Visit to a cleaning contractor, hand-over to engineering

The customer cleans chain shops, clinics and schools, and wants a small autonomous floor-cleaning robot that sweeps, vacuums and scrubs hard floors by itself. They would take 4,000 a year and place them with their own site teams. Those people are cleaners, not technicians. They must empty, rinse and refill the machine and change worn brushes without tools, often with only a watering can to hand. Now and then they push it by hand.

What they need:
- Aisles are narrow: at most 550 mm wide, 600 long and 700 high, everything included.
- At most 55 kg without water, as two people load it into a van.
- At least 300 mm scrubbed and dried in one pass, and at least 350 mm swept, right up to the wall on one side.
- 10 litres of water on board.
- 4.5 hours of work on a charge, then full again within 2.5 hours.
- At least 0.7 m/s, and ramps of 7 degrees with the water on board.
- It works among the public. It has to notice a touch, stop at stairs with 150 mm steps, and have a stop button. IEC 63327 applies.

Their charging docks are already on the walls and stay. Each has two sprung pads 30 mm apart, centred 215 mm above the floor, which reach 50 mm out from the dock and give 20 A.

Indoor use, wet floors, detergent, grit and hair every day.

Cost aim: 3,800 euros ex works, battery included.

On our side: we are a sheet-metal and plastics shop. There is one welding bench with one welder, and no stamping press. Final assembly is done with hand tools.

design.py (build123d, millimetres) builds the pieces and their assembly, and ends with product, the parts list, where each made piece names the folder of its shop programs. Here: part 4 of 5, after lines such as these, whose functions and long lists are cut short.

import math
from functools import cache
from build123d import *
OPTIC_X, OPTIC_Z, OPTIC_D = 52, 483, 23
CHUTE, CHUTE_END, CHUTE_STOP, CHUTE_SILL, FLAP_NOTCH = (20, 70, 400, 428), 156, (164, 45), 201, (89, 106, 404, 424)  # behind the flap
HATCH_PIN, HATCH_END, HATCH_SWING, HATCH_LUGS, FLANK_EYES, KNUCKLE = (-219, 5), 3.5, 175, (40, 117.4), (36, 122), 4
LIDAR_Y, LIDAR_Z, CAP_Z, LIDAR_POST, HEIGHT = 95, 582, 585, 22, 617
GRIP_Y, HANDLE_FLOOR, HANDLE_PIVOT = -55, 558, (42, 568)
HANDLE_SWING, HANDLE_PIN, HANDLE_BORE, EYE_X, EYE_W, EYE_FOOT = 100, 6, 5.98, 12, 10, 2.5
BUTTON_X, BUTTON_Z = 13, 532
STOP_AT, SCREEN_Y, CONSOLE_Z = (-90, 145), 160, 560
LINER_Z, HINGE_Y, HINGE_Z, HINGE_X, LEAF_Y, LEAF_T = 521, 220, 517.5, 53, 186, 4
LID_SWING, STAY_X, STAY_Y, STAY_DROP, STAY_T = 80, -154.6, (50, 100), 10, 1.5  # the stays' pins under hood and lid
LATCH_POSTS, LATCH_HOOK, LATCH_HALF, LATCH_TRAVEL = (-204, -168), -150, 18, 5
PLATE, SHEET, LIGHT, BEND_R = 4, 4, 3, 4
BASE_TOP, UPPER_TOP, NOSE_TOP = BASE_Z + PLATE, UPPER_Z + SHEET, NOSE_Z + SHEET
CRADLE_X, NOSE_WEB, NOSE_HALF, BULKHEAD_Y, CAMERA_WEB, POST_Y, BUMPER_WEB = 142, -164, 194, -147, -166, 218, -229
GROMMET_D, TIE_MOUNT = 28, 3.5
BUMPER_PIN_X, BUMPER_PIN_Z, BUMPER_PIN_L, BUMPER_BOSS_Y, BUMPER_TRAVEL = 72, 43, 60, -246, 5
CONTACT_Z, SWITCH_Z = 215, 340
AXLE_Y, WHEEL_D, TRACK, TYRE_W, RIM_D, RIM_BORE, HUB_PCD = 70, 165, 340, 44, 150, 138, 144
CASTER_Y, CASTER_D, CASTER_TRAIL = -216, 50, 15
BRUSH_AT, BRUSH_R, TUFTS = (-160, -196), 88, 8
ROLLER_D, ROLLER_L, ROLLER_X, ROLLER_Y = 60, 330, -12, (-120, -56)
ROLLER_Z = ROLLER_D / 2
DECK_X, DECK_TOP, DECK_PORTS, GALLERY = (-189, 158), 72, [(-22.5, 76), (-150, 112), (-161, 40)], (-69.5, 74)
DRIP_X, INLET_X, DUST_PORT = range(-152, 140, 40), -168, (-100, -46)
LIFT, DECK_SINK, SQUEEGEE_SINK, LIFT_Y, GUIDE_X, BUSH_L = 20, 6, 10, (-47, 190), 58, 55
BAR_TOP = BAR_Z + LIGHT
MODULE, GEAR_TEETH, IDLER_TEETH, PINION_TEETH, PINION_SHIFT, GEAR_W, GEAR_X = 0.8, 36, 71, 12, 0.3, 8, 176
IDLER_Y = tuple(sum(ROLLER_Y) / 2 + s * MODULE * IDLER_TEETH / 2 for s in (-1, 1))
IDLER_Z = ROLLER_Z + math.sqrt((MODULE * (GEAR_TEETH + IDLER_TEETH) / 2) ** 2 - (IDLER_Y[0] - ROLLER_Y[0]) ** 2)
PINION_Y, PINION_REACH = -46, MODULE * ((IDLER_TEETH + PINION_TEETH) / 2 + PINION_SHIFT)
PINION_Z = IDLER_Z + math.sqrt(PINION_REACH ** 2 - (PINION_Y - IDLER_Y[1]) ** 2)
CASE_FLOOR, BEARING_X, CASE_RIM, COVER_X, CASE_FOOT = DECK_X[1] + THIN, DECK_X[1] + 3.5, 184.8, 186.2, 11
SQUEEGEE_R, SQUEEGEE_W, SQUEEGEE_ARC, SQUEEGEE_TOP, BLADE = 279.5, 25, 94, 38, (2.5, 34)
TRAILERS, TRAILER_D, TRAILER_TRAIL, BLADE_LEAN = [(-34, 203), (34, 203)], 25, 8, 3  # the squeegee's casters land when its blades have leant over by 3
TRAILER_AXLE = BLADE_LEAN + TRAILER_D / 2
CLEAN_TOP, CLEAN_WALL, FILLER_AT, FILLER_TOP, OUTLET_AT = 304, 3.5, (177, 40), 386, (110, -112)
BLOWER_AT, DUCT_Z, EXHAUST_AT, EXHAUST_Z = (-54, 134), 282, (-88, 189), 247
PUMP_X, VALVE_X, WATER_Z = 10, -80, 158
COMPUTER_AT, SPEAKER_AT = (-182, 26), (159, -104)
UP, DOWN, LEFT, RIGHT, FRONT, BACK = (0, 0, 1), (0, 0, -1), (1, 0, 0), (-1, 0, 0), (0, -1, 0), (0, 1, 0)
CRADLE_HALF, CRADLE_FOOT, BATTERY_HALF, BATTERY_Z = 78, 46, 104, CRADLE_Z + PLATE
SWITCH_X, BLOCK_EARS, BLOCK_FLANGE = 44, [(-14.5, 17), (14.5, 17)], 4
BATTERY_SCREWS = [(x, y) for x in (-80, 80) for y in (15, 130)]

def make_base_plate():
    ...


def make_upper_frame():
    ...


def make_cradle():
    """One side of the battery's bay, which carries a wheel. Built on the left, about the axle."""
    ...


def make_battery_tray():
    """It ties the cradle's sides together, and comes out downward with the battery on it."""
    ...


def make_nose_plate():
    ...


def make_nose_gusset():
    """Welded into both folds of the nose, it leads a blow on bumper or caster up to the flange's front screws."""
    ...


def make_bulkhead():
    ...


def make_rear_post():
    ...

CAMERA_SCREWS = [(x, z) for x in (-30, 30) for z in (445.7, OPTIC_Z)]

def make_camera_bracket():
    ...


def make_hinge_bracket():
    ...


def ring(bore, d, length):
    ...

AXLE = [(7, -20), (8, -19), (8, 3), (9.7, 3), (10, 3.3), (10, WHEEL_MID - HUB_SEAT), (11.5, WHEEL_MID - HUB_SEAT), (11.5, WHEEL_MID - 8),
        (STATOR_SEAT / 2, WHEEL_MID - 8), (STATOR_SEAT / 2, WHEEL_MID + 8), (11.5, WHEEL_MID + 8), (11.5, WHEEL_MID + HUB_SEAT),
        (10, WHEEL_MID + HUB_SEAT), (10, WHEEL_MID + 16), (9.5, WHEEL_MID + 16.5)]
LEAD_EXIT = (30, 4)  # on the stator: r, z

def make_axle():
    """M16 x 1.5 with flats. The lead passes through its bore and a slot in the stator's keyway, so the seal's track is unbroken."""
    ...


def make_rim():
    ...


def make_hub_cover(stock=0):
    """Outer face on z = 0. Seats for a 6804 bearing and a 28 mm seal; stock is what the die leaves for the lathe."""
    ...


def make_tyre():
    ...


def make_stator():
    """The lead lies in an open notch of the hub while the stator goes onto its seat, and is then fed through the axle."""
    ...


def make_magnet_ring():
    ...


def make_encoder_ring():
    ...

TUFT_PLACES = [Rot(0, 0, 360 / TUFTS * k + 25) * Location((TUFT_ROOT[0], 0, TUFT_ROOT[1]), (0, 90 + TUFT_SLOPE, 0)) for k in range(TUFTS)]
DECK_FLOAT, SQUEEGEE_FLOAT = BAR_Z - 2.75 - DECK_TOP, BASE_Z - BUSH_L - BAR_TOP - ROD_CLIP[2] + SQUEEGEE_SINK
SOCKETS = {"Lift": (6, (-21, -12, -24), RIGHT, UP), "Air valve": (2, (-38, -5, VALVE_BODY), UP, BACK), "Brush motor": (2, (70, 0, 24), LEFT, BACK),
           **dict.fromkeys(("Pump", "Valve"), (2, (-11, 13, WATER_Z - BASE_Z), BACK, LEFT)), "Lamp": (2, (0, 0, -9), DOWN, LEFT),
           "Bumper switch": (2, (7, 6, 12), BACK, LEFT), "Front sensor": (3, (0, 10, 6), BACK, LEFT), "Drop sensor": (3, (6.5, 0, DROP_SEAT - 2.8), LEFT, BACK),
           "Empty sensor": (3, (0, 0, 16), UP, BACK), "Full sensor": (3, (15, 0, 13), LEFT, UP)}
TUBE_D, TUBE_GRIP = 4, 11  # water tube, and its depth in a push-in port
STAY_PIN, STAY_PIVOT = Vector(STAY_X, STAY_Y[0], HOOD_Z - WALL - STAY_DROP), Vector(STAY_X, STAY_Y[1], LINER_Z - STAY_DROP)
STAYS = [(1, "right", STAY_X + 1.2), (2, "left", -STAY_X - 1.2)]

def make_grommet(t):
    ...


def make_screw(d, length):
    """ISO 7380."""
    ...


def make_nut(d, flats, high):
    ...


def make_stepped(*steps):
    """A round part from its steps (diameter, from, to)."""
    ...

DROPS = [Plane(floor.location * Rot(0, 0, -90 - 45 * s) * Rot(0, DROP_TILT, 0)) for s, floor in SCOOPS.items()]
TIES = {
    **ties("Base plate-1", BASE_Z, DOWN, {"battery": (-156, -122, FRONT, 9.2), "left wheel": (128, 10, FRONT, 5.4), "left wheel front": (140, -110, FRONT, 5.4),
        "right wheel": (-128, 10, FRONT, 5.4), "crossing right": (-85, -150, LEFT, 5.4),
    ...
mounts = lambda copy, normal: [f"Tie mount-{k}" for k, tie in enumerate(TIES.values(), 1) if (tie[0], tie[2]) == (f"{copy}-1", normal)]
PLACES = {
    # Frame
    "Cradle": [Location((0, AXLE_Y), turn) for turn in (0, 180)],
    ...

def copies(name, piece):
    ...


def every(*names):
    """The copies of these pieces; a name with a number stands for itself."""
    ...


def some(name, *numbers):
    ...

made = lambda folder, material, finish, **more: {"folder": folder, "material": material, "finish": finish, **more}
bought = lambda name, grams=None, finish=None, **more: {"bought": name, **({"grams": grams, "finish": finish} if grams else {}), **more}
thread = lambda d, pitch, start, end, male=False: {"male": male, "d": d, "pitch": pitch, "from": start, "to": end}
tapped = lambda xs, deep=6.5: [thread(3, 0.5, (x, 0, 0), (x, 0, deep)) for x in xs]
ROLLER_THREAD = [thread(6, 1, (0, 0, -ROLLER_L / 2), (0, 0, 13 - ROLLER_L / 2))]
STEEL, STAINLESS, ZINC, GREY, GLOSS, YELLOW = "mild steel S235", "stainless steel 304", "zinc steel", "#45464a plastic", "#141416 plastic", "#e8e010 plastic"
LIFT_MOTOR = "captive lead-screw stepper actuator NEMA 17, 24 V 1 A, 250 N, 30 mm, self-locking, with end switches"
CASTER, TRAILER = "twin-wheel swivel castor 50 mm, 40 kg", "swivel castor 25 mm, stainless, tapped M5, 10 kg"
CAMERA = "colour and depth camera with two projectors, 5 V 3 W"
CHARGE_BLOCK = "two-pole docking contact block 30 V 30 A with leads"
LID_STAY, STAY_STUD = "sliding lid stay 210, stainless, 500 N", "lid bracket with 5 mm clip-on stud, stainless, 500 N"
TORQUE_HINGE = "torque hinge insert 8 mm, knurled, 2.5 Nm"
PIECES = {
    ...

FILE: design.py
    "Roller gear": made("roller_gear", "sintered steel", "steel"),
    "Roller seal": bought("radial lip seal 12 x 19 x 3", 1, "black rubber", material="rubber NBR"),
    "Drive shaft": made("drive_shaft", "stainless steel 303", "steel"),
    "Drive pin": bought("ISO2338 3x14"),
    "Shaft clip": bought("DIN6799 6"),
    "Roller bearing outer": bought("BEARING 608", material="stainless steel 420"),  # S608-2RS, with rubber seals
    "Roller bearing inner": bought("BEARING 608", material="stainless steel 420"),  # S608-2RS, with rubber seals
    "Gear cover": made("gear_cover", STAINLESS, "steel"),
    "Gear gasket": made("gear_gasket", "foam", "black rubber"),
    "Cover screw": bought("TAPPING 2.9x9.5"),
    "Cassette": made("cassette", "PA6-GF30", "black plastic"),
    "Cassette apron": made("cassette_apron", "rubber EPDM", "black rubber"),
    "Front roller": bought("nylon bristle roller 60 x 330", 380, "#30343a plastic", threads=ROLLER_THREAD),
    "Rear roller": bought("microfibre cloth roller 60 x 330", 380, "#7fa6c8 plastic", threads=ROLLER_THREAD),
    "Roller pin": bought("shoulder screw 8 x 12 with knurled head 20, M6, stainless", 26, "steel", threads=[thread(6, 1, (0, 0, 0), (0, 0, 11), True)]),
    "Debris tray": made("debris_tray", "PP", "dark grey plastic"),
    "Cassette latch": made("cassette_latch", STAINLESS, "steel"),
    "Latch washer": bought("DIN137 M4"),
    "Latch pivot": bought("ISO7380 M4x10"),
    # Lifts
    "Lift": bought(LIFT_MOTOR, 380, "black paint"),
    "Lift rod": bought(LIFT_MOTOR, 50, "steel", threads=[thread(5, 0.8, (0, 0, 0), (0, 0, 9))]),
    "Lift screw": bought("ISO7380 M4x8"),
    "Guide bush": bought("flanged linear ball bushing 10 x 19 x 55, stainless, sealed", 70, "steel"),
    "Guide screw": bought("ISO7380 M4x10"),
    "Guide rod": made("guide_rod", "stainless steel 420", "steel"),
    "Squeegee rod": made("squeegee_rod", "stainless steel 420", "steel"),
    "Squeegee spring": made("squeegee_spring", STAINLESS, "steel"),
    "Lift bar": made("lift_bar", STAINLESS, "steel"),
    "Rod clip": bought("DIN6799 8"),
    "Rod screw": bought("ISO7380 M5x10"),
    # Squeegee
    "Squeegee carrier": made("squeegee_carrier", STAINLESS, "steel"),
    "Squeegee body": made("squeegee_body", "PA6-GF30", "black plastic"),
    "Squeegee core": made("squeegee_core", "PA6-GF30", "black plastic"),
    "Front blade": made("front_blade", "rubber NR", "#2f5578 plastic"),
    "Rear blade": made("rear_blade", "rubber NR", "#2f5578 plastic"),
    "End seal": made("end_seal", "rubber NR", "#2f5578 plastic"),
    "Core insert": bought("INSERT M5x6"),
    "Thumb screw": bought("knurled thumb screw DIN 464 M5 x 12, stainless", 16, "steel", threads=[thread(5, 0.8, (0, 0, 0), (0, 0, -12), True)]),
    "Squeegee caster stem": bought(TRAILER, 9, "steel", threads=[thread(5, 0.8, (0, 0, 0), (0, 0, -6.5))]),
    "Squeegee caster fork": bought(TRAILER, 18, "steel"),
    "Squeegee caster wheel": bought(TRAILER, 7, "dark grey plastic"),
    "Stem screw": bought("ISO7380 M5x8"),
    "Guard": made("guard", "PP", GREY),
    "Guard pin": made("guard_pin", "aluminium 6061-T6", "aluminium"),
    "Guard screw": bought("ISO7380 M5x12"),
    # Water and air
    "Clean tank": made("clean_tank", "HDPE", "#dfe6ea plastic"),
    "Tank pad": bought("self-adhesive rubber pad 30 x 2", 1.6, "black rubber", material="rubber EPDM"),
    "Filler funnel": made("filler_funnel", "rubber EPDM", "#1f8fd0 plastic"),
    "Vent pipe": made("vent_pipe", "PVC", "#8c9298 plastic"),
    "Drain": bought("push-in tank elbow 16 mm with self-closing hose coupling", 12, "white plastic"),
    "Empty sensor": bought("capacitive level sensor 5 V 0.03 W with self-adhesive flange", 10, "black plastic"),
    "Full sensor": bought("capacitive level sensor 5 V 0.03 W, reads through 10 mm", 14, "black plastic", threads=tapped((-11, 11))),
    "Level screw": bought("ISO7380 M3x8"),
    "Outlet grommet": bought("top-hat tank grommet 16 x 20", 2, "black rubber", material="rubber EPDM"),
    "Water filter": bought("push-in tank outlet with mesh filter, 16 mm, 4 mm tube port", 25, "white plastic"),
    "Pump": bought("diaphragm pump 24 V 6 W, 0.3 L/min, 4 mm push-in ports", 130, "black plastic"),
    "Valve": bought("solenoid water valve 24 V 3 W, normally shut, 4 mm push-in ports", 60, "black plastic"),
    "Tank well": made("tank_well", "PP-GF30", "dark grey plastic"),
    "Air duct": made("air_duct", "PP-GF30", "dark grey plastic"),
    "Blower": bought("brushless wet-duty bypass blower 24 V 150 W, 15 kPa, 25 mm outlet spigot", 950, "aluminium"),
    "Blower screw": bought("TAPPING 4.2x13"),
    "Waste hose": bought("spring-wire stretch suction hose 25 bore x 290", 70, "dark grey rubber", material="TPU", flexible=True),
    "Dust hose": bought("spring-wire stretch suction hose 25 bore x 200", 50, "dark grey rubber", material="TPU", flexible=True),
    "Muffler": made("muffler", "rubber EPDM", "black rubber"),
    "Port seal": made("port_seal", "foam", "black rubber"),
    "Waste tank": made("waste_tank", "PP-GF30", "#8c9298 plastic"),
    "Tank handle": made("tank_handle", "stainless steel 303", "steel"),
    "Tank screw": bought("ISO7380 M4x10"),
    "Waste cover": made("waste_cover", "PA6-GF30", "#8c9298 plastic"),
    "Waste gasket": made("waste_gasket", "foam", "black rubber"),
    "Basket": made("basket", "PP", YELLOW),
    "Float cage": bought("float shut-off for wet vacuums, 25 mm socket", 45, "white plastic"),
    "Float ball": bought("float shut-off for wet vacuums, 25 mm socket", 6, "white plastic"),
    "Dust tank": made("dust_tank", "PP-GF30", "#8c9298 plastic"),
    "Dust cover": made("dust_cover", "PA6-GF30", "#8c9298 plastic"),
    "Dust gasket": made("dust_gasket", "foam", "black rubber"),
    "Dust bag": bought("nonwoven dust bag with collar", 40, "white plastic", material="felt"),
    "Air filter": bought("HEPA cartridge 54 x 150", 70, "white plastic", material="felt"),
    # Electrics
    "Battery": bought("LiFePO4 battery 25.6 V 40 Ah with protection board, thermistor, 40 A fuse, CAN charge gauge and leads, IP65", 9000, "#23406b plastic",
                      threads=[thread(5, 0.8, (*p, 0), (*p, 8)) for p in BATTERY_SCREWS]),
    "Battery screw": bought("ISO7380 M5x10"),
    "Wheel board": made("wheel_board", "FR4", "green plastic"),
    "Drive board": made("drive_board", "FR4", "green plastic"),
    "Power board": made("power_board", "FR4", "green plastic"),
    "Control board": made("control_board", "FR4", "green plastic"),
    "Standoff": bought("STANDOFF M3x8"),
    "Board screw": bought("ISO7380 M3x6"),
    "Computer": bought("fanless navigation computer 12 V 12 W with Wi-Fi and LTE aerials", 520, "black paint"),
    "Speaker": bought("boxed speaker 4 ohm 3 W", 70, "black plastic"),

    "Stereo camera": bought(CAMERA, 110, "black plastic", threads=tapped((-30, 30))),
    "Optic": bought(CAMERA, 6, "#b9aa9a plastic"),
    "Depth window": bought(CAMERA, 6, "#6fc4c0 plastic"),
    "Depth camera": bought("slim depth camera 5 V 2 W", 60, "#2c2f33 plastic", threads=tapped((-30, 30))),
    "Camera screw": bought("ISO7380 M3x8"),
    "Charge block": bought(CHARGE_BLOCK, 50, "black plastic", threads=tapped((-22, 22))),
    "Charge contact": bought(CHARGE_BLOCK, 5, "brass"),
    "Charge screw": bought("ISO7380 M3x8"),
    "Main switch": bought("sealed latching push switch 16 mm, 24 V 5 A", 12, "black plastic", threads=[thread(16, 1, (0, 0, 0), (0, 0, -10), True)]),
    "Switch nut": bought("panel nut M16 x 1", 2, "black plastic", threads=[thread(16, 1, (0, 0, 0), (0, 0, 3))]),
    "Tie mount": bought("adhesive cable tie mount 12.5 x 12.5", 0.4, "black plastic", material="PA6"),
    # Shells
    "Front panel": made("front_panel", "ABS", "#eceae8 plastic"),
    "Left flank": made("left_flank", "ABS", GREY),
    "Right flank": made("right_flank", "ABS", GREY),
    "Rear cover": made("rear_cover", "ABS", GREY),
    "Peg socket": bought("panel peg grommet 4 x 7", 0.2, "black rubber", material="rubber EPDM"),
    "Side door": made("side_door", "ABS", GREY),
    "Filler flap": made("filler_flap", "ABS", GREY),
    "Chute screw": bought("ISO7380 M3x6"),
    "Chute nut": bought("ISO4032 M3"),
    "Shell screw": bought("ISO7380 M4x8"),
    "Panel stud": bought("shoulder screw DIN 923 M4 x 3", 2, ZINC, threads=[thread(4, 0.7, (0, 0, 0), (0, 0, -6), True)]),
    "Flank screw": bought("ISO7380 M4x8"),
    "Left skirt": made("left_skirt", "PC-ABS", GREY),
    "Left cove": made("left_cove", "PC", GLOSS),
    "Hatch": made("hatch", "PC-ABS", GREY),
    "Right cove": made("right_cove", "PC", GLOSS),
    "Pull tab": made("pull_tab", "ABS", YELLOW),
    "Hatch magnet": bought("MAGNET 10x3"),
    "Hatch pin": bought("headed hinge pin 3 x 90, knurled, stainless", 5, "steel"),
    "Hood": made("hood", "PC-ABS", GREY),
    "Hood plug": bought("blanking plug for a 12 mm hole", 0.9, "black rubber", material="rubber EPDM"),
    "Hood screw": bought("ISO7380 M4x10"),
    "Latch keeper": made("latch_keeper", STEEL, ZINC),
    "Bezel": made("bezel", "PC", GLOSS),
    "Bezel screw": bought("TAPPING 2.9x13"),
    # Lid
    "Lid": made("lid", "PC-ABS", GREY),
    "Lid liner": made("lid_liner", "PC-ABS", "black plastic"),
    "Lid pad": bought("self-adhesive foam pad 30 x 20", 1.5, "black rubber", material="foam"),
    "Lid insert": bought("INSERT M4x6"),
    "Liner screw": bought("ISO7380 M4x10"),
    "Hinge leaf": made("hinge_leaf", "aluminium 6063-T6", "aluminium"),
    "Leaf screw": bought("ISO7380 M4x12"),
    "Hinge screw": bought("ISO7380 M4x12"),
    "Hinge housing": bought(TORQUE_HINGE, 9, "steel"),
    "Hinge shaft": bought(TORQUE_HINGE, 12, "steel"),
    "Right stay bracket": bought(LID_STAY, 14, "steel"),
    "Left stay bracket": bought(LID_STAY, 14, "steel"),
    "Stay bar": bought(LID_STAY, 27, "steel"),
    "Right stay stud": bought(STAY_STUD, 14, "steel"),
    "Left stay stud": bought(STAY_STUD, 14, "steel"),
    "Stay screw": bought("ISO7380 M4x10"),
    "Stay nut": bought("ISO4032 M4"),
    "Lid latch": made("lid_latch", STAINLESS, "black paint"),
    "Latch spring": made("latch_spring", STAINLESS, "steel"),
    "Slider washer": bought("wide washer ISO 7093 M3", 0.4, "steel"),
    "Slider screw": bought("TAPPING 2.9x9.5"),
    "Lidar": bought("planar lidar 5 V 2 W, 25 m", 130, "#101216 plastic"),
    "Lidar foot": made("lidar_foot", STAINLESS, "steel"),
    "Lidar cap": made("lidar_cap", "aluminium A380", "#b4b6ba paint"),
    "Lidar screw": bought("ISO7380 M3x16"),
    "Screen": bought("touch screen module 5 V 2 W with adhesive gasket", 90, "#0c0e12 plastic"),
    "Stop button": bought("latching emergency stop 16 mm, 2 NC, 24 V 3 A", 25, "#d01c1c plastic", threads=[thread(16, 1, (0, 0, 0), (0, 0, -12), True)]),
    "Stop nut": bought("panel nut M16 x 1", 2, "black plastic", threads=[thread(16, 1, (0, 0, 0), (0, 0, 3))]),
    "Lid button": bought("snap-in lit button 18 x 13, 5 V", 5, "#9db4c4 plastic"),
    "Handle": made("handle", "aluminium A380", "#b4b6ba paint"),
    "Handle eye": bought("friction hinge band with foot and M5 stud, slit spring steel, for a 6 mm pin, 2.5 Nm", 13, "steel",
                         threads=[thread(5, 0.8, (0, 0, 0), (0, 0, -12), True)]),
    "Handle beam": made("handle_beam", "aluminium 6063-T6", "aluminium"),
    "Eye nut": bought("ISO4032 M5"),
    "Handle pin": bought("hinge pin 6 x 44, knurled at one end, hardened stainless", 10, "steel"),
}

# ---- Wiring
# Rails: VBAT 25.6 V 30 A from the battery, charged at 20 A from the dock contacts through the power board's ideal diode.
#   VON 2 A, on its own fuse behind the main switch: all boards' logic, lamps, 5 V for the sensors, and 12 V 2 A for the computer, which feeds its USB devices.
#   VWHEEL 15 A, VTOOL 15 A and VAUX 5 A lie behind relays K1 and K2 in series. Each contact of the stop button breaks one coil.
# The stop also clears the control board's RUN latch, which only a lid button sets again. RUN reaches the drive boards by the bus cables.
# Pack, dock and motor volts and both stop contacts: control board, by the sense cable. The battery's gauge: CAN, by the battery harness.
# Hub motors with Hall sensors and encoders: wheel board, by the wheel harnesses. At work the encoders' loop holds the robot on a slope. Without RUN or without
#   power two relays fall shut across the windings: it then creeps down 8 degrees at 0.16 m/s. To be pushed freely it is switched on.
# Roller motor and blower: drive board, by their harnesses.
# The battery's two inline plugs are reached through the hatch.
# Side brush, lamps, bumper switches, front and drop sensors: control board, by the nose harness.
# Lifts with their end switches, pump, water valve, dry air valve and empty sensor: control board, by the underside harness. Wet air valve, full sensor: by their own.
# Cameras and speaker: computer. Lidar, screen, stop button and lid buttons: the lid harness. CAN joins computer and boards.
socket = lambda board, ref, **more: {"board": board, "ref": ref, **more}
port = lambda copy, at, out, by="lead", **more: {"on": copy, "by": by, "at": at, "out": out, **more}
sleeved = lambda *via: {"via": via, "cover": "sleeve"}
braided = lambda *via: {"via": via, "cover": "braid"}
POWER, CONTROL, WHEELS, TOOLS = "Power board-1", "Control board-1", "Wheel board-1", "Drive board-1"
COLOURS = ("yellow", "green", "blue", "white", "brown", "orange", "violet", "grey")


def plug(name, k=1):
    pins, at, out, row = SOCKETS[name]
    mouth = Plane(PLACES[name][k - 1] * Plane(at, x_dir=row, z_dir=out).location)
    return port(f"{name}-{k}", tuple(mouth.origin), tuple(mouth.z_dir), f"JST PH {pins}", row=tuple(mouth.x_dir), keyed="length")


def harness(name, after, ends, runs, wires=(), cables=(), holds=()):
    holds = dict(holds)
    for key in (stop for run in runs for stop in (run["via"] if isinstance(run, dict) else run) if stop in TIES):
        _, at, normal, along, d = TIES[key]
        holds[key] = {"tie": f"Tie mount-{list(TIES).index(key) + 1}", "at": tuple(Vector(at) + Vector(normal) * (TIE_MOUNT + d / 2)), "along": along}
    return {"name": name, "after": after, "ends": ends, "holds": holds, "runs": runs, "wires": wires, "cables": cables}


def leads(nets, start, pins, end, size, amps, end_pins=None):
    """One wire for each net, from these pins of one end to the pins of another."""
    colour = lambda k, net: "black" if net == "GND" else "red" if net[0] in "+V" else COLOURS[k % len(COLOURS)]
    return [[net, f"{start}.{pin}", f"{end}.{end_pins[k] if end_pins else k + 1}", f"{size} {colour(k, net)}", amps] for k,
            (net, pin) in enumerate(zip(nets.split(), pins))]


def motor_harness(name, after, board, channel, end, via, amps, senses="H1 H2 H3", potted=()):
    named = lambda nets: " ".join(f"{channel}_{net}" for net in nets.split())
    wires = leads(named("U V W"), "board", (1, 3, 5), "motor", "AWG18 PTFE flex", amps) + leads("+5V GND " + named(senses), "board", (2, 4, 6, 7, 8, 9, 10), "motor",
        "AWG28 PTFE flex", 0.05, range(4, 11))
    return harness(name, after, {"board": socket(board, "J2" if channel == "A" else "J3", keyed="coloured sleeve", fitted_in_place=bool(potted)), "motor": end},
                   [sleeved("motor", *via, "board")], wires, holds=potted)


def link(name, a, b, via, nets, size, amps):
    return harness(name, "Board screw-1", {"a": socket(*a, keyed="length"), "b": socket(*b, keyed="length")}, [{"via": ["a", *via, "b"], "cover": "twisted"}],
                   leads(nets, "a", range(1, 8), "b", size, amps))


def ready_made(name, after, kind, d, a, b, via):
    return harness(name, after, {"a": a, "b": b}, [["a", *via, "b"]], cables=[{"kind": kind, "d": d, "from": "a", "to": "b"}])


inline = lambda mate, out: {"by": "Micro-Fit 2x5", "at": (-118, 172, 445), "out": out, "row": UP, "mates": mate}
pack_plugs = lambda mate, out: {end: {"by": by, "at": (x, -66, 160), "out": out, "row": LEFT, "mates": f"{mate}.{end}"}
                                for end, by, x in (("power", "XT60", -156), ("data", "JST SM 2", -174))}
push_in = lambda copy, x, out: port(copy, (x - out[0] * TUBE_GRIP, OUTLET_AT[1], WATER_Z), out, "fitting")
computer = lambda z, out, by: port("Computer-1", (COMPUTER_AT[0] + 3, COMPUTER_AT[1] + 60 * out[1], z), out, by, row=LEFT)
stator = lambda k, side: port(f"Stator-{k}", (side * (TRACK / 2 + LEAD_EXIT[1]), AXLE_Y, WHEEL_D / 2 + LEAD_EXIT[0]), DOWN)
potting = lambda k, side: {"axle": {"by": f"Lead potting-{k}", "at": (side * (CRADLE_X + AXLE[0][1] + 4), AXLE_Y, WHEEL_D / 2), "along": (-side, 0, 0)}}
HARNESSES = [
    harness("Battery", "Tray screw-1", {"pack": port("Battery-1", (-BATTERY_HALF + 2.3, -5.7, 135), (-0.7, -0.7, 0)), **pack_plugs("Battery feed", BACK)},
            [sleeved("pack", 82, (-124, -20, 139), (-148, -30, 152), "power"), {"via": ["pack", 100, (-124, -22, 136), (-164, -34, 148), "data"], "cover": "twisted"}],
            leads("GND VBAT", "power", (1, 2), "pack", "AWG12 silicone", 26) + leads("CANH CANL", "data", (1, 2), "pack", "AWG26", 0.1, (3, 4))),
    harness("Battery feed", "Board screw-1",
            {"board": socket(POWER, "J1", keyed="length"), "gauge": socket(CONTROL, "J10", keyed="length"), **pack_plugs("Battery", FRONT)},
            [["power", 44, "battery"], {"via": ["data", 55, "battery"], "cover": "twisted"},
             ["battery", 135, (-152, -150, 158), (-151, -171, 176), "battery rise", 125, (-148, -175, 290), (-140, -200, 312), "board"],
             {"via": ["battery rise", 80, (-146, -166, 268), (-136, -178, 260), "gauge"], "cover": "twisted"}],
            leads("GND VBAT", "board", (1, 2), "power", "AWG12 silicone", 26) + leads("CANH CANL", "gauge", (1, 2), "data", "AWG26", 0.1)),
    harness("Dock and switch", "Post screw-1",
            {"charge": socket(POWER, "J2", keyed="length"), "key": socket(POWER, "J6"), "dock": port("Charge block-1", (0, POST_Y + SHEET, CONTACT_Z), FRONT),
             "switch": port("Main switch-1", (0, POST_Y + SHEET - 17, SWITCH_Z), FRONT, "solder", row=LEFT, pitch=7)},
            [["dock", 225, (0, 195, 225), (-12, 182, 340), "dock rear"], ["switch", 90, (-8, 188, 350), "dock rear"],
             braided("dock rear", 160, (-135, 158, 374), "dock side", 107, "dock middle", 107, "dock front"), ["dock front", 115, (-154, -170, 368), (-140, -192, 352), "charge"],
             sleeved("dock front", 180, (-160, -152, 377), (-158, -176, 374), (-148, -194, 345), (-130, -195, 300), "key")],
            leads("GND VCHG", "charge", (1, 2), "dock", "AWG12 silicone", 20) + leads("VKEY VON", "key", (1, 3), "switch", "AWG22", 2)),
    link("Wheel supply", (POWER, "J3"), (WHEELS, "J1"), [100, (0, -200, 285)], "GND VWHEEL>VM", "AWG16 silicone", 10),
    link("Tool supply", (POWER, "J4"), (TOOLS, "J1"), [60, (0, -194, 341)], "GND VTOOL>VM", "AWG16 silicone", 11),
    link("Control supply", (POWER, "J5"), (CONTROL, "J1"), [55, (-52, -190, 278)], "VAUX VON COIL_1 GND", "AWG20", 3),
    link("Sense", (POWER, "J9"), (CONTROL, "J9"), [55, (-104, -180, 279)], "PACK DOCK BUS STOP_1 STOP_2 COIL_2 GND", "AWG26", 0.05),
    link("Wheel bus", (CONTROL, "J2"), (WHEELS, "J4"), [75, (2, -180, 269)], "CANH CANL GND VON RUN", "AWG26", 0.2),
    link("Tool bus", (WHEELS, "J5"), (TOOLS, "J4"), [120, (30, -180, 285), (27, -180, 340)], "CANH CANL GND VON RUN", "AWG26", 0.1),
    motor_harness("Left wheel", "Board screw-1", WHEELS, "B", stator(1, 1),
                  [75, (160, AXLE_Y, WHEEL_D / 2), "axle", 135, (109, 67, 98), (121, 50, 150), "left wheel", 122, "left wheel front", 175, (146, -150, 160), (151, -171, 178), (140, -192, 205),
                   (116, -198, 203)], 5, "H1 H2 H3 QA QB", potting(1, 1)),
    motor_harness("Right wheel", "Board screw-1", WHEELS, "A", stator(2, -1),
                  [75, (-160, AXLE_Y, WHEEL_D / 2), "axle", 135, (-109, 67, 98), (-121, 50, 150), "right wheel", 195, (-130, -110, 158), "crossing right", 172, "crossing left", 220,
                   (128, -156, 158), (143, -172, 176), (122, -196, 191), (62, -200, 192)], 5, "H1 H2 H3 QA QB", potting(2, -1)),
    motor_harness("Roller motor", "Board screw-1", TOOLS, "B", port("Roller motor-1", (DECK_X[1] - 22, PINION_Y - 24, PINION_Z + 22), FRONT),
                  [200, (138, -125, 128), (145, -160, 150), (146, -165, 176), "roller", 115, (140, -175, 275), (118, -195, 290)], 5),
    motor_harness("Blower", "Post screw-1", TOOLS, "A", port("Blower-1", (BLOWER_AT[0], BLOWER_AT[1] + 30, 225), BACK),
                  [230, (-40, 186, 240), (30, 176, 340), "blower rear", 140, (135, 158, 376), "blower side", 215, (154.5, 40, 376), "blower front", 225, (158, -152, 378),
                   (156, -176, 374), (135, -196, 345), (75, -198, 305)], 5),
    harness("Wet air valve", "Post screw-1", {"board": socket(CONTROL, "J7", keyed="length"), "wet": plug("Air valve", 2)},
            [sleeved("wet", 185, (54, 140, 262), (60, 175, 295), (70, 192, 360), "wet rear", 162, (160, 150, 377), "wet side", 160, (203, 40, 374), "wet front", 370,
                     (160, -170, 365), (70, -212, 330), (-8, -200, 236), "board")],
            leads("VCOIL WET", "board", (1, 2), "wet", "AWG26", 0.2)),
    harness("Full sensor", "Post screw-1", {"board": socket(CONTROL, "J8", keyed="length"), "sensor": plug("Full sensor")},
            [sleeved("sensor", 135, (78, -154, 440), (78, -186, 402), "full", 240, (10, -201, 398), (0, -203, 380), (-8, -214, 320), (-13, -196, 256), "board")],
            leads("+5V GND FULL", "board", (1, 2, 3), "sensor", "AWG26", 0.01)),
    harness("Underside", "Lift screw-5",
            {"board": socket(CONTROL, "J5", after="Board screw-1"), "deck": plug("Lift"), "wipe": plug("Lift", 2), "pump end": plug("Pump"), "valve": plug("Valve"),
             "dry": {**plug("Air valve"), "after": "Rod screw-1"}, "empty": plug("Empty sensor")},
            [braided("board", 150, (-120, -190, 200), (-140, -180, 192), (-142, -166, 172), (-128, -145, 161), "underside"),
             braided("underside", 130, (-120, -46, 166), "lift front", 127, "lift rear", 125, (-104, 168, 158), (-88, 169, 154), (-58, 173, 150), "wipe"),
             ["underside", 80, (-112, -84, 166), "lift", 45, "pump"], ["underside", 70, (-108, -82, 159), "valve"], ["lift", 60, (-44, -68, 154), "deck"],
             ["pump", 45, (-6, -82, 162), "pump end"], ["pump", 110, (30, -80, 150), (54, -86, 144), "empty"],
             ["underside", 112, (-122, -85, 150), (-135, -56, 125), "dry"]],
            leads("DECK_A_1 DECK_A_2 DECK_B_1 DECK_B_2 DECK_END GND", "board", range(1, 7), "deck", "AWG26", 1)
            + leads("WIPE_A_1 WIPE_A_2 WIPE_B_1 WIPE_B_2 WIPE_END GND", "board", range(7, 13), "wipe", "AWG26", 1)
            + leads("VCOIL PUMP", "board", (13, 14), "pump end", "AWG26", 0.3) + leads("VCOIL VALVE", "board", (15, 16), "valve", "AWG26", 0.2)
            + leads("VCOIL DRY", "board", (17, 18), "dry", "AWG26 flex", 0.2) + leads("+5V GND EMPTY", "board", (19, 20, 21), "empty", "AWG26", 0.01)),
    harness("Nose", "Board screw-1",
            {"board": socket(CONTROL, "J4"), "brush": plug("Brush motor"), "range": plug("Front sensor"),
             **{f"{end} {s}": plug(name, k) for end, name in (("lamp", "Lamp"), ("switch", "Bumper switch"), ("drop", "Drop sensor")) for k, s in ((1, 1), (2, -1))}},
            [braided("board", 145, (-26, -192, 202), (-4, -204, 190), (0, -203, 168), (0, -182, 148), "nose"), ["nose", 90, (0, -185, 104), (0, -226, 109), "range"],
             ["nose -1", 76, (-36, -184, 98), (-50, -198, 96), "brush"],
             *[run for s in (1, -1) for run in (["nose", 36, (s * 4, -173, 106), f"nose {s}"],
                                                [f"nose {s}", 165, (s * 36, -186, 104), (s * 50, -208, 110), (s * 118, -216, 110), (s * 133, -225, 94), f"drop {s}"],
                                                [f"nose {s}", 95, (s * 40, -190, 104), (s * 46 + 7, -226, 109), f"switch {s}"],
                                                [f"nose {s}", 148, (s * 34, -188, 101), (s * 48, -214, 108), (s * 108, -216, 108), (s * 116, -215, 85), f"lamp {s}"])]],
            [wire for nets, pins, end, amps in (("BRUSH_1 BRUSH_2", (1, 2), "brush", 0.7), ("VON LAMP_L", (3, 4), "lamp 1", 0.05),
                ("VON LAMP_R", (5, 6), "lamp -1", 0.05), ("BUMP_L GND", (7, 8), "switch 1", 0.01),
                                                ("BUMP_R GND", (9, 10), "switch -1", 0.01), ("+5V GND DROP_L", (11, 12, 17), "drop 1", 0.05),
                                                ("+5V GND DROP_R", (13, 14, 18), "drop -1", 0.05), ("+5V GND RANGE", (15, 16, 19), "range", 0.1))
             for wire in leads(nets, "board", pins, end, "AWG26 flex", amps)]),
    harness("Computer", "Post screw-1", {"supply": socket(POWER, "J7"), "bus": socket(CONTROL, "J3", keyed="length"), "inlet": computer(404, FRONT, "JST XH 2"),
        "can": computer(414, FRONT, "JST PH 3")},
            [["supply", 70, (-62, -182, 366), "computer"], ["bus", 145, (-88, -182, 285), (-78, -182, 355), "computer"],
             braided("computer", 105, (-150, -165, 372), "computer side"),
             ["computer side", 105, (-175, -96, 376), (-177, -80, 396), "inlet"], ["computer side", 110, (-175, -98, 376), (-177, -80, 402), "can"]],
            leads("+12V GND", "supply", (1, 2), "inlet", "AWG22", 1.8) + leads("CANH CANL GND", "bus", (1, 2, 3), "can", "AWG26", 0.1)),
    harness("Speaker", "Post screw-1", {"out": computer(423, FRONT, "JST PH 2"), "speaker": port("Speaker-1", (SPEAKER_AT[0], SPEAKER_AT[1] - 22, 400), FRONT)},
            [{"via": ["speaker", 100, (140, -162, 395), "speaker left", 184, "speaker right", 195, (-155, -140, 405), (-176, -80, 420), "out"], "cover": "twisted"}],
            leads("SOUND_P SOUND_N", "out", (1, 2), "speaker", "AWG26", 0.8)),
    ready_made("Stereo camera", "Post screw-1", "USB cable", 3.5, port("Stereo camera-1", (-66, -176, OPTIC_Z), RIGHT, "USB-C", row=BACK), computer(443, FRONT, "USB-C"),
               [180, (-132, -158, 468), (-166, -108, 448)]),
    ready_made("Depth camera", "Post screw-1", "USB cable", 3.5, port("Depth camera-1", (-66, -174, CAMERA_SCREWS[0][1]), RIGHT), computer(433, FRONT, "USB-C"),
               [200, (-136, -158, 440), (-170, -108, 434)]),
    harness("Lid feed", "Post screw-1", {"relay": socket(POWER, "J8", keyed="length"), "keys": socket(CONTROL, "J6"),
        "plug": inline("Lid.plug", RIGHT)},
            [["relay", 85, (-36, -197, 366), "lid front"], ["keys", 155, (-68, -192, 285), (-48, -204, 355), "lid front"],
             braided("lid front", 310, (-160, -168, 376), (-190, -80, 376), "lid side", 290, (-165, 150, 372), (-120, 178, 372), (-112, 180, 392), (-150, 172, 425),
                     "plug")],
            leads("VON STOP_A VON STOP_B", "relay", range(1, 5), "plug", "AWG26", 0.1)
            + leads("KEY_1 GND +5V KEY_2 GND +5V", "keys", range(1, 7), "plug", "AWG26", 0.02, range(5, 11))),
    harness("Lid", "Hinge screw-1",
            {"plug": inline("Lid feed.plug", LEFT), "usb 1": {**computer(402, BACK, "USB-C"), "after": "Post screw-1"},
             "usb 2": {**computer(414, BACK, "USB-C"), "after": "Post screw-1"},
             "stop": port("Stop button-1", (*STOP_AT, CONSOLE_Z - 22), DOWN), "lidar": port("Lidar-1", (-23, LIDAR_Y, LIDAR_Z - 24), RIGHT),
             "screen": port("Screen-1", (25, SCREEN_Y - 16.5, CONSOLE_Z - 9), FRONT),
             **{f"key {k}": port(f"Lid button-{k}", (x, -206, BUTTON_Z), BACK) for k, x in ((1, -BUTTON_X), (2, BUTTON_X))}},
            [sleeved("plug", 80, (-96, 176, 420), "lid foot"), ["usb 1", 147, (-160, 148, 402), (-110, 174, 397), "lid foot"],
             ["usb 2", 147, (-160, 148, 412), (-110, 174, 400), "lid foot"],
             braided("lid foot", 240, (-46, 182, 401), (-8, 186, 414), (16, 190, 450), (2, 192, 495), (0, 186, 521), "liner"),
             ["liner", 125, (-8, 104, 531), (-42, 92, 544), "lidar"], ["liner", 105, (2, 118, 531), (14, 104, 539), (24, 120, 549), "screen"],
             ["liner", 115, (-14, 128, 532), (-60, 136, 536), (-80, 142, 529), "stop"],
             sleeved("liner", 201, (-2, 42, 529), (-4, 10, 535), "liner middle", 84, (0, -108, 535), "liner front"),
             *[["liner front", 125, (s * 45, -165, 535), f"key {k}"] for k, s in ((1, -1), (2, 1))]],
            leads("VON STOP_A VON STOP_B", "plug", range(1, 5), "stop", "AWG26 flex", 0.1) + leads("KEY_1 GND +5V", "plug", (5, 6, 7), "key 1", "AWG26 flex", 0.02)
            + leads("KEY_2 GND +5V", "plug", (8, 9, 10), "key 2", "AWG26 flex", 0.02),
            [{"kind": "USB cable", "d": 3, "from": f"usb {k}", "to": end, "amps": 0.4} for k, end in ((1, "lidar"), (2, "screen"))]),
    ready_made("Pump hose", "Water filter-1", "PU hose 4x2.5", TUBE_D, push_in("Water filter-1", OUTLET_AT[0] - 18, RIGHT), push_in("Pump-1", PUMP_X + 41, LEFT), [63]),
    ready_made("Valve hose", "Water filter-1", "PU hose 4x2.5", TUBE_D, push_in("Pump-1", PUMP_X - 41, RIGHT), push_in("Valve-1", VALVE_X + 21, LEFT), [50]),
    ready_made("Deck hose", "Rod screw-1", "PU hose 4x2.5", TUBE_D, push_in("Valve-1", VALVE_X - 21, RIGHT), port("Water inlet-1", (INLET_X, GALLERY[0], 96), UP, "fitting"),
               [134, (-122, -111, 156), (-150, -96, 146), (-166, -74, 122)]),
]

# ---- What moves, what is joined, and the order of assembly
put = lambda way, *names, travel=650: {"put": every(*names), "from": way, "travel": travel}
each = lambda way, *names: [put(way, name) for name in names]
group = lambda name, first, *steps: {"group": name, "steps": [{"put": every(first)}, *steps]}
joined = lambda how, base, *names: [[copy, every(base)[0], how] for copy in every(*names)]
joint = lambda name, kind, on, at, axis, **more: {"name": name, "type": kind, "on": on, "moves": name, "at": at, "axis": axis, **more}


def wheel_body(k):
    pair = (2 * k - 1, 2 * k)
    return [f"{name}-{k}" for name in ("Rim", "Tyre", "Magnet ring", "Shaft seal", "Hub cap", "Encoder ring")] + some("Hub cover", *pair) + some("Wheel bearing outer",
        *pair) + some("Hub screw", *range(12 * k - 11, 12 * k + 1))


def wheel_joins(k):
    inner, outer = 2 * k - 1, 2 * k
    return [*joined("glue", f"Axle-{k}", f"Stator-{k}", f"Lead potting-{k}"), *joined("press", f"Axle-{k}", *some("Wheel bearing inner", inner, outer)),
            *joined("glue", f"Rim-{k}", f"Magnet ring-{k}", f"Tyre-{k}"),
            *joined("press", f"Hub cover-{inner}", f"Wheel bearing outer-{inner}", f"Shaft seal-{k}"),
            *joined("press", f"Hub cover-{outer}", f"Wheel bearing outer-{outer}", f"Hub cap-{k}"),
            *joined("glue", f"Hub cover-{outer}", f"Encoder ring-{k}")]


def wheel_steps(k, out, inward):
    inner, outer = 2 * k - 1, 2 * k
    bearing = lambda way, n: put(way, f"Wheel bearing outer-{n}", f"Wheel bearing inner-{n}")
    return [group(f"inner cover {k}", f"Hub cover-{inner}", bearing(out, inner), put(inward, f"Shaft seal-{k}")),
            group(f"outer cover {k}", f"Hub cover-{outer}", bearing(inward, outer), put(inward, f"Encoder ring-{k}"), put(out, f"Hub cap-{k}")),
            group(f"wheel {k}", f"Axle-{k}", put(inward, f"Stator-{k}", f"Magnet ring-{k}"), put(out, f"Rim-{k}"), put(inward, f"@inner cover {k}"),
                  put(out, f"@outer cover {k}"),
                  put(inward, *some("Hub screw", *range(12 * k - 11, 12 * k - 5))), put(out, *some("Hub screw", *range(12 * k - 5, 12 * k + 1))), put(out, f"Tyre-{k}"),
                  put(inward, f"Axle washer-{k}"), {"put": [f"Lead potting-{k}"], "in_place": "poured"}),
            put(out, f"@wheel {k}"), {"put": [f"Axle nut-{k}"], "path": [[30 * inward[0], 0, 0], [0, 300, 0]]}]


def shaft_body(k):
    return [f"{name}-{k}" for name in ("Drive shaft", "Drive pin", "Roller gear", "Shaft clip")] + some("Roller bearing inner", k, k + 2)


roller_bearings = lambda way, *numbers: [put(way, f"Roller bearing outer-{k}", f"Roller bearing inner-{k}") for k in numbers]
SIDES = ("right", "left")
BODIES = {
    "frame": every("Base plate"),
    "left wheel": wheel_body(1),
    "right wheel": wheel_body(2),
    "caster swivel": every("Caster fork"),
    "caster wheel": every("Caster wheel"),
    "side brush": every("Brush shaft", "Brush hub", "Brush magnet", "Tuft"),
    "deck lift": ["Lift rod-1", "Lift bar-1", "Rod screw-5"],
    "deck float": every("Deck", "Air valve-1", *some("Valve screw", 1, 2), "Gallery plug", "Water inlet", "Gear case", "Case screw", "Roller motor", "Motor screw",
                        *some("Roller bearing outer", 1, 2, 3, 4), "Roller seal", "Idler pin", "Gear cover", "Gear gasket", "Cover screw", "Deck skirt", "Deck seal",
                        "Latch washer", "Latch pivot", "Guide rod", *some("Rod clip", 1, 2), *some("Rod screw", 1, 2)),
    "roller motor": every("Roller rotor", "Pinion"),
    "front idler": ["Idler-1", "Idler bush-1"],
    "rear idler": ["Idler-2", "Idler bush-2"],
    "front shaft": shaft_body(1),
    "rear shaft": shaft_body(2),
    "cassette": every("Cassette", "Cassette apron", *some("Roller bearing outer", 5, 6)),
    "front roller": every("Front roller", "Roller pin-1", "Roller bearing inner-5"),
    "rear roller": every("Rear roller", "Roller pin-2", "Roller bearing inner-6"),
    "cassette latch": every("Cassette latch"),
    "debris tray": every("Debris tray"),
    "squeegee lift": ["Lift rod-2", "Lift bar-2", "Rod screw-6", *every("Squeegee spring")],
    "squeegee float": every("Squeegee carrier", "Squeegee body", "Squeegee core", "Front blade", "Rear blade", "Core insert", "Thumb screw", "End seal",
                            "Squeegee rod", *some("Rod clip", 3, 4), *some("Rod screw", 3, 4), "Squeegee caster stem", "Stem screw"),
    **{f"{side} squeegee caster {body}": [f"Squeegee caster {piece}-{k}"] for k, side in enumerate(SIDES, 1) for body, piece in (("swivel", "fork"), ("wheel", "wheel"))},
    "filler": every("Filler flap", "Chute screw", "Chute nut"),
    "bumper": every("Bumper", "Front cove", "Sensor window", "Reflector", "Lamp lens", "Lamp", "Drop window", "Drop sensor", "Bumper insert", "Bumper pin"),
    "left switch": ["Switch plunger-1"],
    "right switch": ["Switch plunger-2"],
    "hatch": every("Hatch", "Right cove", "Pull tab-2", "Hatch magnet"),
    "lid": every("Lid", "Lid insert", "Lid liner", "Lid pad", "Handle beam", "Right stay stud", "Left stay stud", "Liner screw", "Leaf screw", *some("Hinge leaf", 3, 4),
                 "Hinge shaft", "Latch spring", "Slider washer", "Slider screw", "Lidar", "Lidar foot", "Lidar cap", "Lidar screw", "Screen", "Stop button",
                 "Stop nut", "Lid button", "Handle eye", "Eye nut", *mounts("Lid liner", UP)),
    "right stay": ["Stay bar-1"],
    "left stay": ["Stay bar-2"],
    "lid latch": every("Lid latch"),
    "handle": every("Handle", "Handle pin"),
}
JOINS = [
    # Knurls, those of the heat-set inserts too, clinch rings and the k5 of the axles' journals are drawn at the nominal size
    *wheel_joins(1), *wheel_joins(2), *[[f"Tie mount-{k}", tie[0], "glue"] for k, tie in enumerate(TIES.values(), 1)],
    *joined("snap", "Base plate", "Base grommet"), *joined("snap", "Upper frame", "Upper grommet"),
    *joined("glue", "Charge block", "Charge contact"), *joined("press", "Bulkhead", "Standoff"),
    *joined("glue", "Bumper", "Front cove", "Sensor window", "Reflector", "Lamp", "Drop window"), *joined("press", "Bumper", "Bumper insert"),
    *[[f"{piece}-{k}", f"{seat}-{k}", "glue"] for piece, seat in (("Lamp lens", "Reflector"), ("Drop sensor", "Drop window")) for k in (1, 2)],
    *joined("weld", "Nose plate", "Nose gusset"),
    *joined("glue", "Brush hub", "Tuft", "Brush magnet"), *joined("magnet", "Brush shaft", "Brush magnet"),
    *joined("glue", "Roller rotor", "Pinion"), *joined("press", "Gear case", "Idler pin", "Roller seal"), *joined("glue", "Gear cover", "Gear gasket"),
    *joined("glue", "Deck", "Deck skirt", "Deck seal"), *joined("glue", "Cassette", "Cassette apron"),
    *joined("glue", "Squeegee core", "End seal"), *joined("press", "Blower", "Muffler"),
    *joined("press", "Outlet grommet-2", "Drain"), *joined("press", "Outlet grommet-3", "Vent pipe"),
    *joined("glue", "Base plate", "Empty sensor"), *[[f"Idler bush-{k}", f"Idler-{k}", "press"] for k in (1, 2)],
    *joined("press", "Gear case", *some("Roller bearing outer", 1, 2, 3, 4)), *joined("glue", "Cassette", *some("Roller bearing outer", 5, 6)),
    *[join for k in (1, 2) for join in joined("press", f"Drive shaft-{k}", f"Drive pin-{k}", *some("Roller bearing inner", k, k + 2))],
    *joined("press", "Squeegee core", "Core insert"), *joined("snap", "Guard", "Guard pin"),
    *joined("press", "Clean tank", "Filler funnel", "Outlet grommet"), *joined("press", "Outlet grommet", "Water filter"), *joined("glue", "Base plate", "Tank pad"),
    *[["Clean tank-1", pad, "rests"] for pad in every("Tank pad")],
    *joined("weld", "Tank well", "Air duct"), *joined("press", "Tank well", "Dust hose"), *joined("press", "Air valve-2", "Waste hose"),
    *joined("rests", "Tank well", "Waste tank", "Dust tank"),
    # Taper seats and collars that are pushed on and pulled off by hand
    *joined("press", "Waste tank", "Basket", "Float cage"), *joined("press", "Dust tank", "Dust bag", "Air filter"),
    *joined("glue", "Waste cover", "Waste gasket"), *joined("glue", "Dust cover", "Dust gasket"), *joined("rests", "Waste tank", "Waste gasket"),
    *joined("rests", "Dust tank", "Dust gasket"),
    *joined("press", "Hood", "Hood plug"), *joined("snap", "Left flank", "Peg socket"), *joined("press", "Side door", *some("Peg socket", 1, 2, 3, 4)),
    *joined("snap", "Front panel", "Panel stud"), *joined("glue", "Left skirt", "Left cove", "Pull tab-1"),
    *joined("press", "Right flank", "Hatch pin"), *joined("glue", "Hatch", "Right cove", "Hatch magnet", "Pull tab-2"),
    *joined("press", "Lid", "Lid insert"), *joined("glue", "Lid liner", "Lid pad"), *joined("glue", "Lid", "Screen"), *joined("snap", "Lid", "Lid button"),
    *joined("press", "Handle", "Handle pin"),
    *[[f"Hinge {part}-{k}", f"Hinge leaf-{leaf}", "press"] for part, k, leaf in (("housing", 1, 2), ("housing", 2, 1), ("shaft", 1, 4), ("shaft", 2, 3))],
]
JOINTS = [
    joint("left wheel", "hinge", "frame", (TRACK / 2, AXLE_Y, WHEEL_D / 2), LEFT),
    joint("right wheel", "hinge", "frame", (-TRACK / 2, AXLE_Y, WHEEL_D / 2), LEFT),
    joint("caster swivel", "hinge", "frame", (0, CASTER_Y, 60), UP),
    joint("caster wheel", "hinge", "caster swivel", (0, CASTER_Y + CASTER_TRAIL, CASTER_D / 2), LEFT),
    joint("side brush", "hinge", "frame", (*BRUSH_AT, NOSE_TOP), UP),
    joint("deck lift", "slide", "frame", (0, LIFT_Y[0], 130), UP, range=(-DECK_SINK, LIFT)),
    joint("deck float", "slide", "deck lift", (0, LIFT_Y[0], BAR_TOP), UP, range=(0, DECK_FLOAT), after={"deck lift": -DECK_SINK}),
    joint("squeegee lift", "slide", "frame", (0, LIFT_Y[1], 130), UP, range=(-SQUEEGEE_SINK, LIFT)),
    joint("squeegee float", "slide", "squeegee lift", (0, LIFT_Y[1], BAR_TOP), UP, range=(0, SQUEEGEE_FLOAT), after={"squeegee lift": -SQUEEGEE_SINK}),
    *[joint(f"{side} squeegee caster swivel", "hinge", "squeegee float", (x, y, SQUEEGEE_TOP - 4), UP) for side, (x, y) in zip(SIDES, TRAILERS)],
    *[joint(f"{side} squeegee caster wheel", "hinge", f"{side} squeegee caster swivel", (x, y + TRAILER_TRAIL, TRAILER_AXLE), LEFT) for side, (x, y) in zip(SIDES, TRAILERS)],
    joint("filler", "slide", "frame", (CHUTE_SILL, CHUTE_STOP[1], 414), LEFT, range=(0, CHUTE_SILL - CHUTE_STOP[0] - 2.8), holds_by=["Peg socket-5", "Filler flap-1"]),
    joint("roller motor", "hinge", "deck float", (DECK_X[1], PINION_Y, PINION_Z), LEFT),
    *[joint(f"{name} idler", "hinge", "deck float", (GEAR_X + 4, y, IDLER_Z), LEFT) for name, y in zip(("front", "rear"), IDLER_Y)],
    *[joint(f"{name} shaft", "hinge", "deck float", (BEARING_X + 7, y, ROLLER_Z), LEFT) for name, y in zip(("front", "rear"), ROLLER_Y)],
    joint("cassette latch", "hinge", "deck float", (DECK_X[0] - 1, *DECK_PORTS[0]), RIGHT, range=(0, 75), holds_by=["Latch washer-1", "Cassette latch-1"],
          after={"hatch": 100}),
    joint("cassette", "slide", "deck float", (0, sum(ROLLER_Y) / 2, 55), RIGHT, range=(0, 380), comes_out=True,
          after={"deck lift": LIFT / 2, "hatch": 100, "cassette latch": 55}),
    *[joint(f"{name} roller", "hinge", "cassette", (DECK_X[0] + 5, y, ROLLER_Z), LEFT) for name, y in zip(("front", "rear"), ROLLER_Y)],
    joint("debris tray", "slide", "deck float", (0, -128, 80), RIGHT, range=(0, 360), comes_out=True, after={"hatch": 100, "cassette latch": 55}),
    joint("bumper", "slide", "frame", (0, BUMPER_WEB, BUMPER_PIN_Z), BACK, range=(0, BUMPER_TRAVEL)),
    *[joint(f"{name} switch", "slide", "frame", (x, BUMPER_WEB - 15, 87), BACK, range=(0, BUMPER_TRAVEL)) for name, x in (("left", SWITCH_X), ("right", -SWITCH_X))],
    joint("hatch", "hinge", "frame", (*HATCH_PIN, 90), DOWN, range=(0, HATCH_SWING)),
    joint("lid", "hinge", "frame", (0, HINGE_Y, HINGE_Z), RIGHT, range=(0, LID_SWING), after={"lid latch": LATCH_TRAVEL}, holds_by=["Hinge housing-1", "Hinge shaft-1"]),
    *[joint(f"{side} stay", "hinge", "lid", (x, STAY_PIVOT.Y, STAY_PIVOT.Z), LEFT) for _, side, x in STAYS],
    joint("lid latch", "slide", "lid", (0, LATCH_POSTS[0], LINER_Z - 1), BACK, range=(0, LATCH_TRAVEL)),
    joint("handle", "hinge", "lid", (0, *HANDLE_PIVOT), RIGHT, range=(0, HANDLE_SWING), holds_by=["Handle pin-1", "Handle eye-1"]),
]
ORDER = [
    {"put": every("Base plate")}, *each(UP, "Base grommet", "Panel stud"), put(DOWN, *mounts("Base plate", DOWN)), put(DOWN, "Guard pin"), put(UP, "Guard screw"),
    *each(DOWN, "Cradle", "Cradle screw"),
    *each(UP, "Tank pad", "Clean tank", "Outlet grommet-3"), put(DOWN, *some("Outlet grommet", 1, 2)), *each(DOWN, "Drain", "Empty sensor"),
    *wheel_steps(1, LEFT, RIGHT), *wheel_steps(2, RIGHT, LEFT),
    *[put(DOWN, f"Lift-{k}", f"Lift rod-{k}") for k in (1, 2)], put(DOWN, *some("Lift screw", 1, 2, 3, 4)),
    *each(DOWN, "Guide bush", "Guide screw"),
    *[group(f"hanger {k}", f"Lift bar-{k}", put(UP, rods), put(RIGHT, f"Rod clip-{2 * k}", travel=30), put(RIGHT, f"Rod clip-{2 * k - 1}"))
      for k, rods in ((1, "Guide rod"), (2, "Squeegee rod"))],
    *each(DOWN, "@hanger 1", "@hanger 2", "Rod screw-5", "Rod screw-6"),
    group("bumper", "Bumper", *each(BACK, "Bumper insert", "Lamp"), *each(FRONT, "Reflector", "Lamp lens", "Sensor window"),
          *[put(tuple(aim.z_dir * way), f"Drop {piece}-{k}") for piece, way in (("window", 1), ("sensor", -1)) for k, aim in enumerate(DROPS, 1)], put(UP, "Front cove")),
    group("sensor bar", "Bumper bracket", put(FRONT, "Front sensor"),
          *[put(FRONT, f"Bumper switch-{k}", f"Switch plunger-{k}") for k in (1, 2)], put(BACK, "Front screw")),
    group("nose", "Nose plate", put(FRONT, "Nose gusset"), put(FRONT, *mounts("Nose plate", FRONT)), put(DOWN, "Caster plate", "Caster fork", "Caster wheel"),
          *each(DOWN, "Caster screw", "Corner glide"), put(UP, "Glide screw"),
          {"put": every("Brush motor", "Brush shaft"), "path": [[0, 0, 55], [-200, 0, 0]]}, put(DOWN, "Brush screw"),
          {"put": ["@sensor bar"], "path": [[0, 0, 1.5], [0, -200, 0]]}, put(LEFT, "Left skirt"),
          *each(UP, "Wing screw", "Left cove"), put(LEFT, "Pull tab-1"),
          *each(DOWN, "Bumper guide", "Block screw"), *each(FRONT, "Bumper spring", "@bumper"), put(BACK, "Bumper pin")),
    put(DOWN, "@nose"), put(UP, "Nose screw"),
    put(DOWN, "Water filter", "Pump", "Valve"), put(DOWN, *some("Lift screw", 5, 6, 7, 8)),  # these three go up together, with their two tubes pushed in
    *[group(f"shaft {k}", f"Drive shaft-{k}", put(tuple(Plane(place).x_dir), f"Drive pin-{k}")) for k, place in enumerate(PLACES["Drive shaft"], 1)],
    *[group(f"idler {k}", f"Idler-{k}", put(LEFT, f"Idler bush-{k}")) for k in (1, 2)],
    group("gear case", "Gear case", *roller_bearings(LEFT, 1, 2, 3, 4), *each(RIGHT, "Roller seal", "@shaft 1", "@shaft 2"), put(RIGHT, "Roller motor", "Roller rotor"),
          *each(LEFT, "Motor screw", "Pinion", "Roller gear", "Shaft clip", "Idler pin", "@idler 1", "@idler 2")),
    group("gear cover", "Gear cover", put(RIGHT, "Gear gasket")),
    group("deck", "Deck", *each(UP, "Air valve-1", "Water inlet"), put(DOWN, *some("Valve screw", 1, 2)), put(LEFT, "Gallery plug-1"), put(RIGHT, "Gallery plug-2"),
          *each(LEFT, "@gear case", "Case screw", "@gear cover", "Cover screw"), put(DOWN, "Deck skirt"), put(RIGHT, "Deck seal")),
    put(DOWN, "@deck"), put(DOWN, *some("Rod screw", 1, 2)),
    group("cassette", "Cassette", put(UP, "Front roller", "Rear roller"), *roller_bearings(RIGHT, 5, 6), put(RIGHT, "Roller pin"), put(DOWN, "Cassette apron")),
    *each(RIGHT, "@cassette", "Debris tray", "Cassette latch", "Latch washer", "Latch pivot"),
    group("core", "Squeegee core", put(UP, "Core insert"), put(DOWN, "End seal")),
    group("carrier", "Squeegee carrier", put(DOWN, "Squeegee caster stem", "Squeegee caster fork", "Squeegee caster wheel"), put(UP, "Stem screw")),
    group("squeegee", "Squeegee body", *each(DOWN, "Front blade", "Rear blade", "@core"), *each(UP, "@carrier", "Thumb screw")),
    put(BACK, "Guard"), *each(DOWN, "Squeegee spring", "@squeegee"), put(DOWN, *some("Rod screw", 3, 4)),
    group("bulkhead", "Bulkhead", put(BACK, "Standoff"), put(FRONT, *mounts("Bulkhead", FRONT))),
    group("rear post", "Rear post", put(BACK, "Charge block", "Charge contact"), put(FRONT, "Charge screw"), put(BACK, "Main switch"), put(FRONT, "Switch nut")),
    *each(UP, "@bulkhead", "@rear post", "Foot screw"), put(FRONT, "Wheel board", "Drive board", "Power board", "Control board"), put(FRONT, "Board screw"),
    put(UP, "Dust hose"), {"put": every("Waste hose"), "in_place": "threaded"},

    group("well", "Tank well", put(DOWN, "Upper frame"), *[put(way, *mounts("Upper frame", way)) for way in (UP, DOWN)],
          *each(DOWN, "Air duct", "Port seal-5", "Blower", "Blower screw", "Muffler", "Air valve-2"), put(UP, *some("Valve screw", 3, 4)),
          put(UP, "Upper grommet"), put(UP, *some("Port seal", 1, 2, 3, 4))),
    group("cameras", "Camera bracket", put(FRONT, "Stereo camera", "Optic", "Depth window"), put(FRONT, "Depth camera"), put(BACK, "Camera screw"),
          put(BACK, "Full sensor"), put(FRONT, "Level screw")),
    *each(UP, "@well", "Filler funnel", "Vent pipe", "@cameras", "Hinge bracket", "Computer", "Speaker", "Frame screw", "Post screw"),
    group("battery", "Battery tray", put(DOWN, "Tip roller"), *each(UP, "Tip screw", "Battery"), put(DOWN, "Battery screw")), *each(DOWN, "@battery", "Tray screw"),
    group("flank", "Left flank", *each(LEFT, "Peg socket", "Filler flap"), put(UP, "Chute screw"), put(DOWN, "Chute nut")),
    *each(LEFT, "@flank", "Side door"), put(RIGHT, "Right flank"), put(BACK, "Rear cover"), put(FRONT, "Front panel"), put(UP, "Shell screw"),
    put(DOWN, "Flank screw"),
    group("side brush", "Brush hub", put(DOWN, "Brush magnet"), *[put(tuple(Plane(place).z_dir), f"Tuft-{k}", travel=30) for k, place in enumerate(TUFT_PLACES, 1)]),
    group("hatch", "Hatch", put(LEFT, "Hatch magnet"), put(RIGHT, "Pull tab-2"), put(UP, "Right cove")),
    put(DOWN, "@side brush"), {**put(RIGHT, "@hatch"), "turn": {"at": (*HATCH_PIN, 90), "axis": DOWN, "angle": 90}}, put(UP, "Hatch pin"),
    group("hood", "Hood", put(DOWN, "Right stay bracket", "Stay bar-1"), put(DOWN, "Left stay bracket", "Stay bar-2"), put(UP, "Stay screw"), put(DOWN, "Stay nut")),
    *each(UP, "Latch keeper", "@hood", "Hood screw", "Hood plug"), put(FRONT, "Bezel"), {"put": every("Bezel screw"), "path": [[0, 60, 0], [0, 0, 200]]},
    put(UP, *some("Hinge leaf", 1, 2)), put(UP, "Hinge screw"),
    group("waste cover", "Waste cover", put(DOWN, "Waste gasket")), group("dust cover", "Dust cover", put(DOWN, "Dust gasket")),
    group("waste tank", "Waste tank", put(UP, "Tank handle"), put(LEFT, "Tank screw-1"), put(RIGHT, "Tank screw-2")),
    *each(UP, "@waste tank", "Basket"), put(UP, "Float cage", "Float ball"), *each(UP, "@waste cover", "Dust tank", "Dust bag", "Air filter", "@dust cover"),
    group("handle", "Handle", put(DOWN, "Handle eye"), put(LEFT, "Handle pin")),
    group("liner", "Lid liner", put(UP, *mounts("Lid liner", UP)), put(DOWN, "Lid pad")),
    group("lid", "Lid", *each(UP, "@handle", "Lidar foot", "Lidar cap", "Screen", "Stop button"), put(FRONT, "Lid button"),
          *each(DOWN, "Lid insert", "Handle beam", "Eye nut", "Stop nut", "Lidar", "Lidar screw", "@liner"),
          put(DOWN, *some("Hinge leaf", 3, 4)), *each(DOWN, "Right stay stud", "Left stay stud", "Liner screw", "Leaf screw", "Lid latch", "Latch spring", "Slider washer",
              "Slider screw")),
    {"put": ["@lid"], "path": [[0, LATCH_TRAVEL, 0], [0, 0, 200]],
     "aside": {bar: [0, -15, -3] for bar in every("Stay bar")}},  # the stays are then clipped on with the lid open
    put(LEFT, "Hinge housing-1", "Hinge shaft-1"), put(RIGHT, "Hinge housing-2", "Hinge shaft-2"),
]

if __name__ == "__main__":
    assembly = Compound(children=[
        Location() * make_base_plate(),  # Base plate-1
        Location() * make_upper_frame(),  # Upper frame-1
        *copies("Cradle", make_cradle()),  # Cradle
        Location() * make_battery_tray(),  # Battery tray-1
        Location() * make_nose_plate(),  # Nose plate-1
        *copies("Nose gusset", make_nose_gusset()),  # Nose gusset
        Location() * make_bulkhead(),  # Bulkhead-1
        Location() * make_rear_post(),  # Rear post-1
        Location() * make_camera_bracket(),  # Camera bracket-1
        Location() * make_hinge_bracket(),  # Hinge bracket-1
        *copies("Tray screw", make_screw(5, 10)),  # Tray screw
        *copies("Cradle screw", make_screw(4, 8)),  # Cradle screw
        *copies("Nose screw", make_screw(5, 10)),  # Nose screw
        *copies("Foot screw", make_screw(4, 8)),  # Foot screw
        *copies("Frame screw", make_screw(4, 8)),  # Frame screw
        *copies("Post screw", make_screw(4, 12)),  # Post screw
        *copies("Base grommet", make_grommet(PLATE)),  # Base grommet
        *copies("Upper grommet", make_grommet(SHEET)),  # Upper grommet
        *copies("Axle", make_axle()),  # Axle
        *copies("Stator", make_stator()),  # Stator
        *copies("Magnet ring", make_magnet_ring()),  # Magnet ring
        *copies("Rim", make_rim()),  # Rim
        *copies("Tyre", make_tyre()),  # Tyre
        *copies("Hub cover", make_hub_cover()),  # Hub cover
        *copies("Wheel bearing outer", ring(23.9, 32, 7)),  # Wheel bearing outer
        *copies("Wheel bearing inner", ring(20, 23.8, 7)),  # Wheel bearing inner
        *copies("Shaft seal", ring(20, 28.3, 4)),  # Shaft seal
        *copies("Hub cap", make_stepped((28.3, 0, 4))),  # Hub cap
        *copies("Encoder ring", make_encoder_ring()),  # Encoder ring
        *copies("Hub screw", make_screw(3, 8)),  # Hub screw
        *copies("Axle washer", ring(17, 30, 3)),  # Axle washer
        *copies("Axle nut", make_nut(16, 24, 14.8)),  # Axle nut
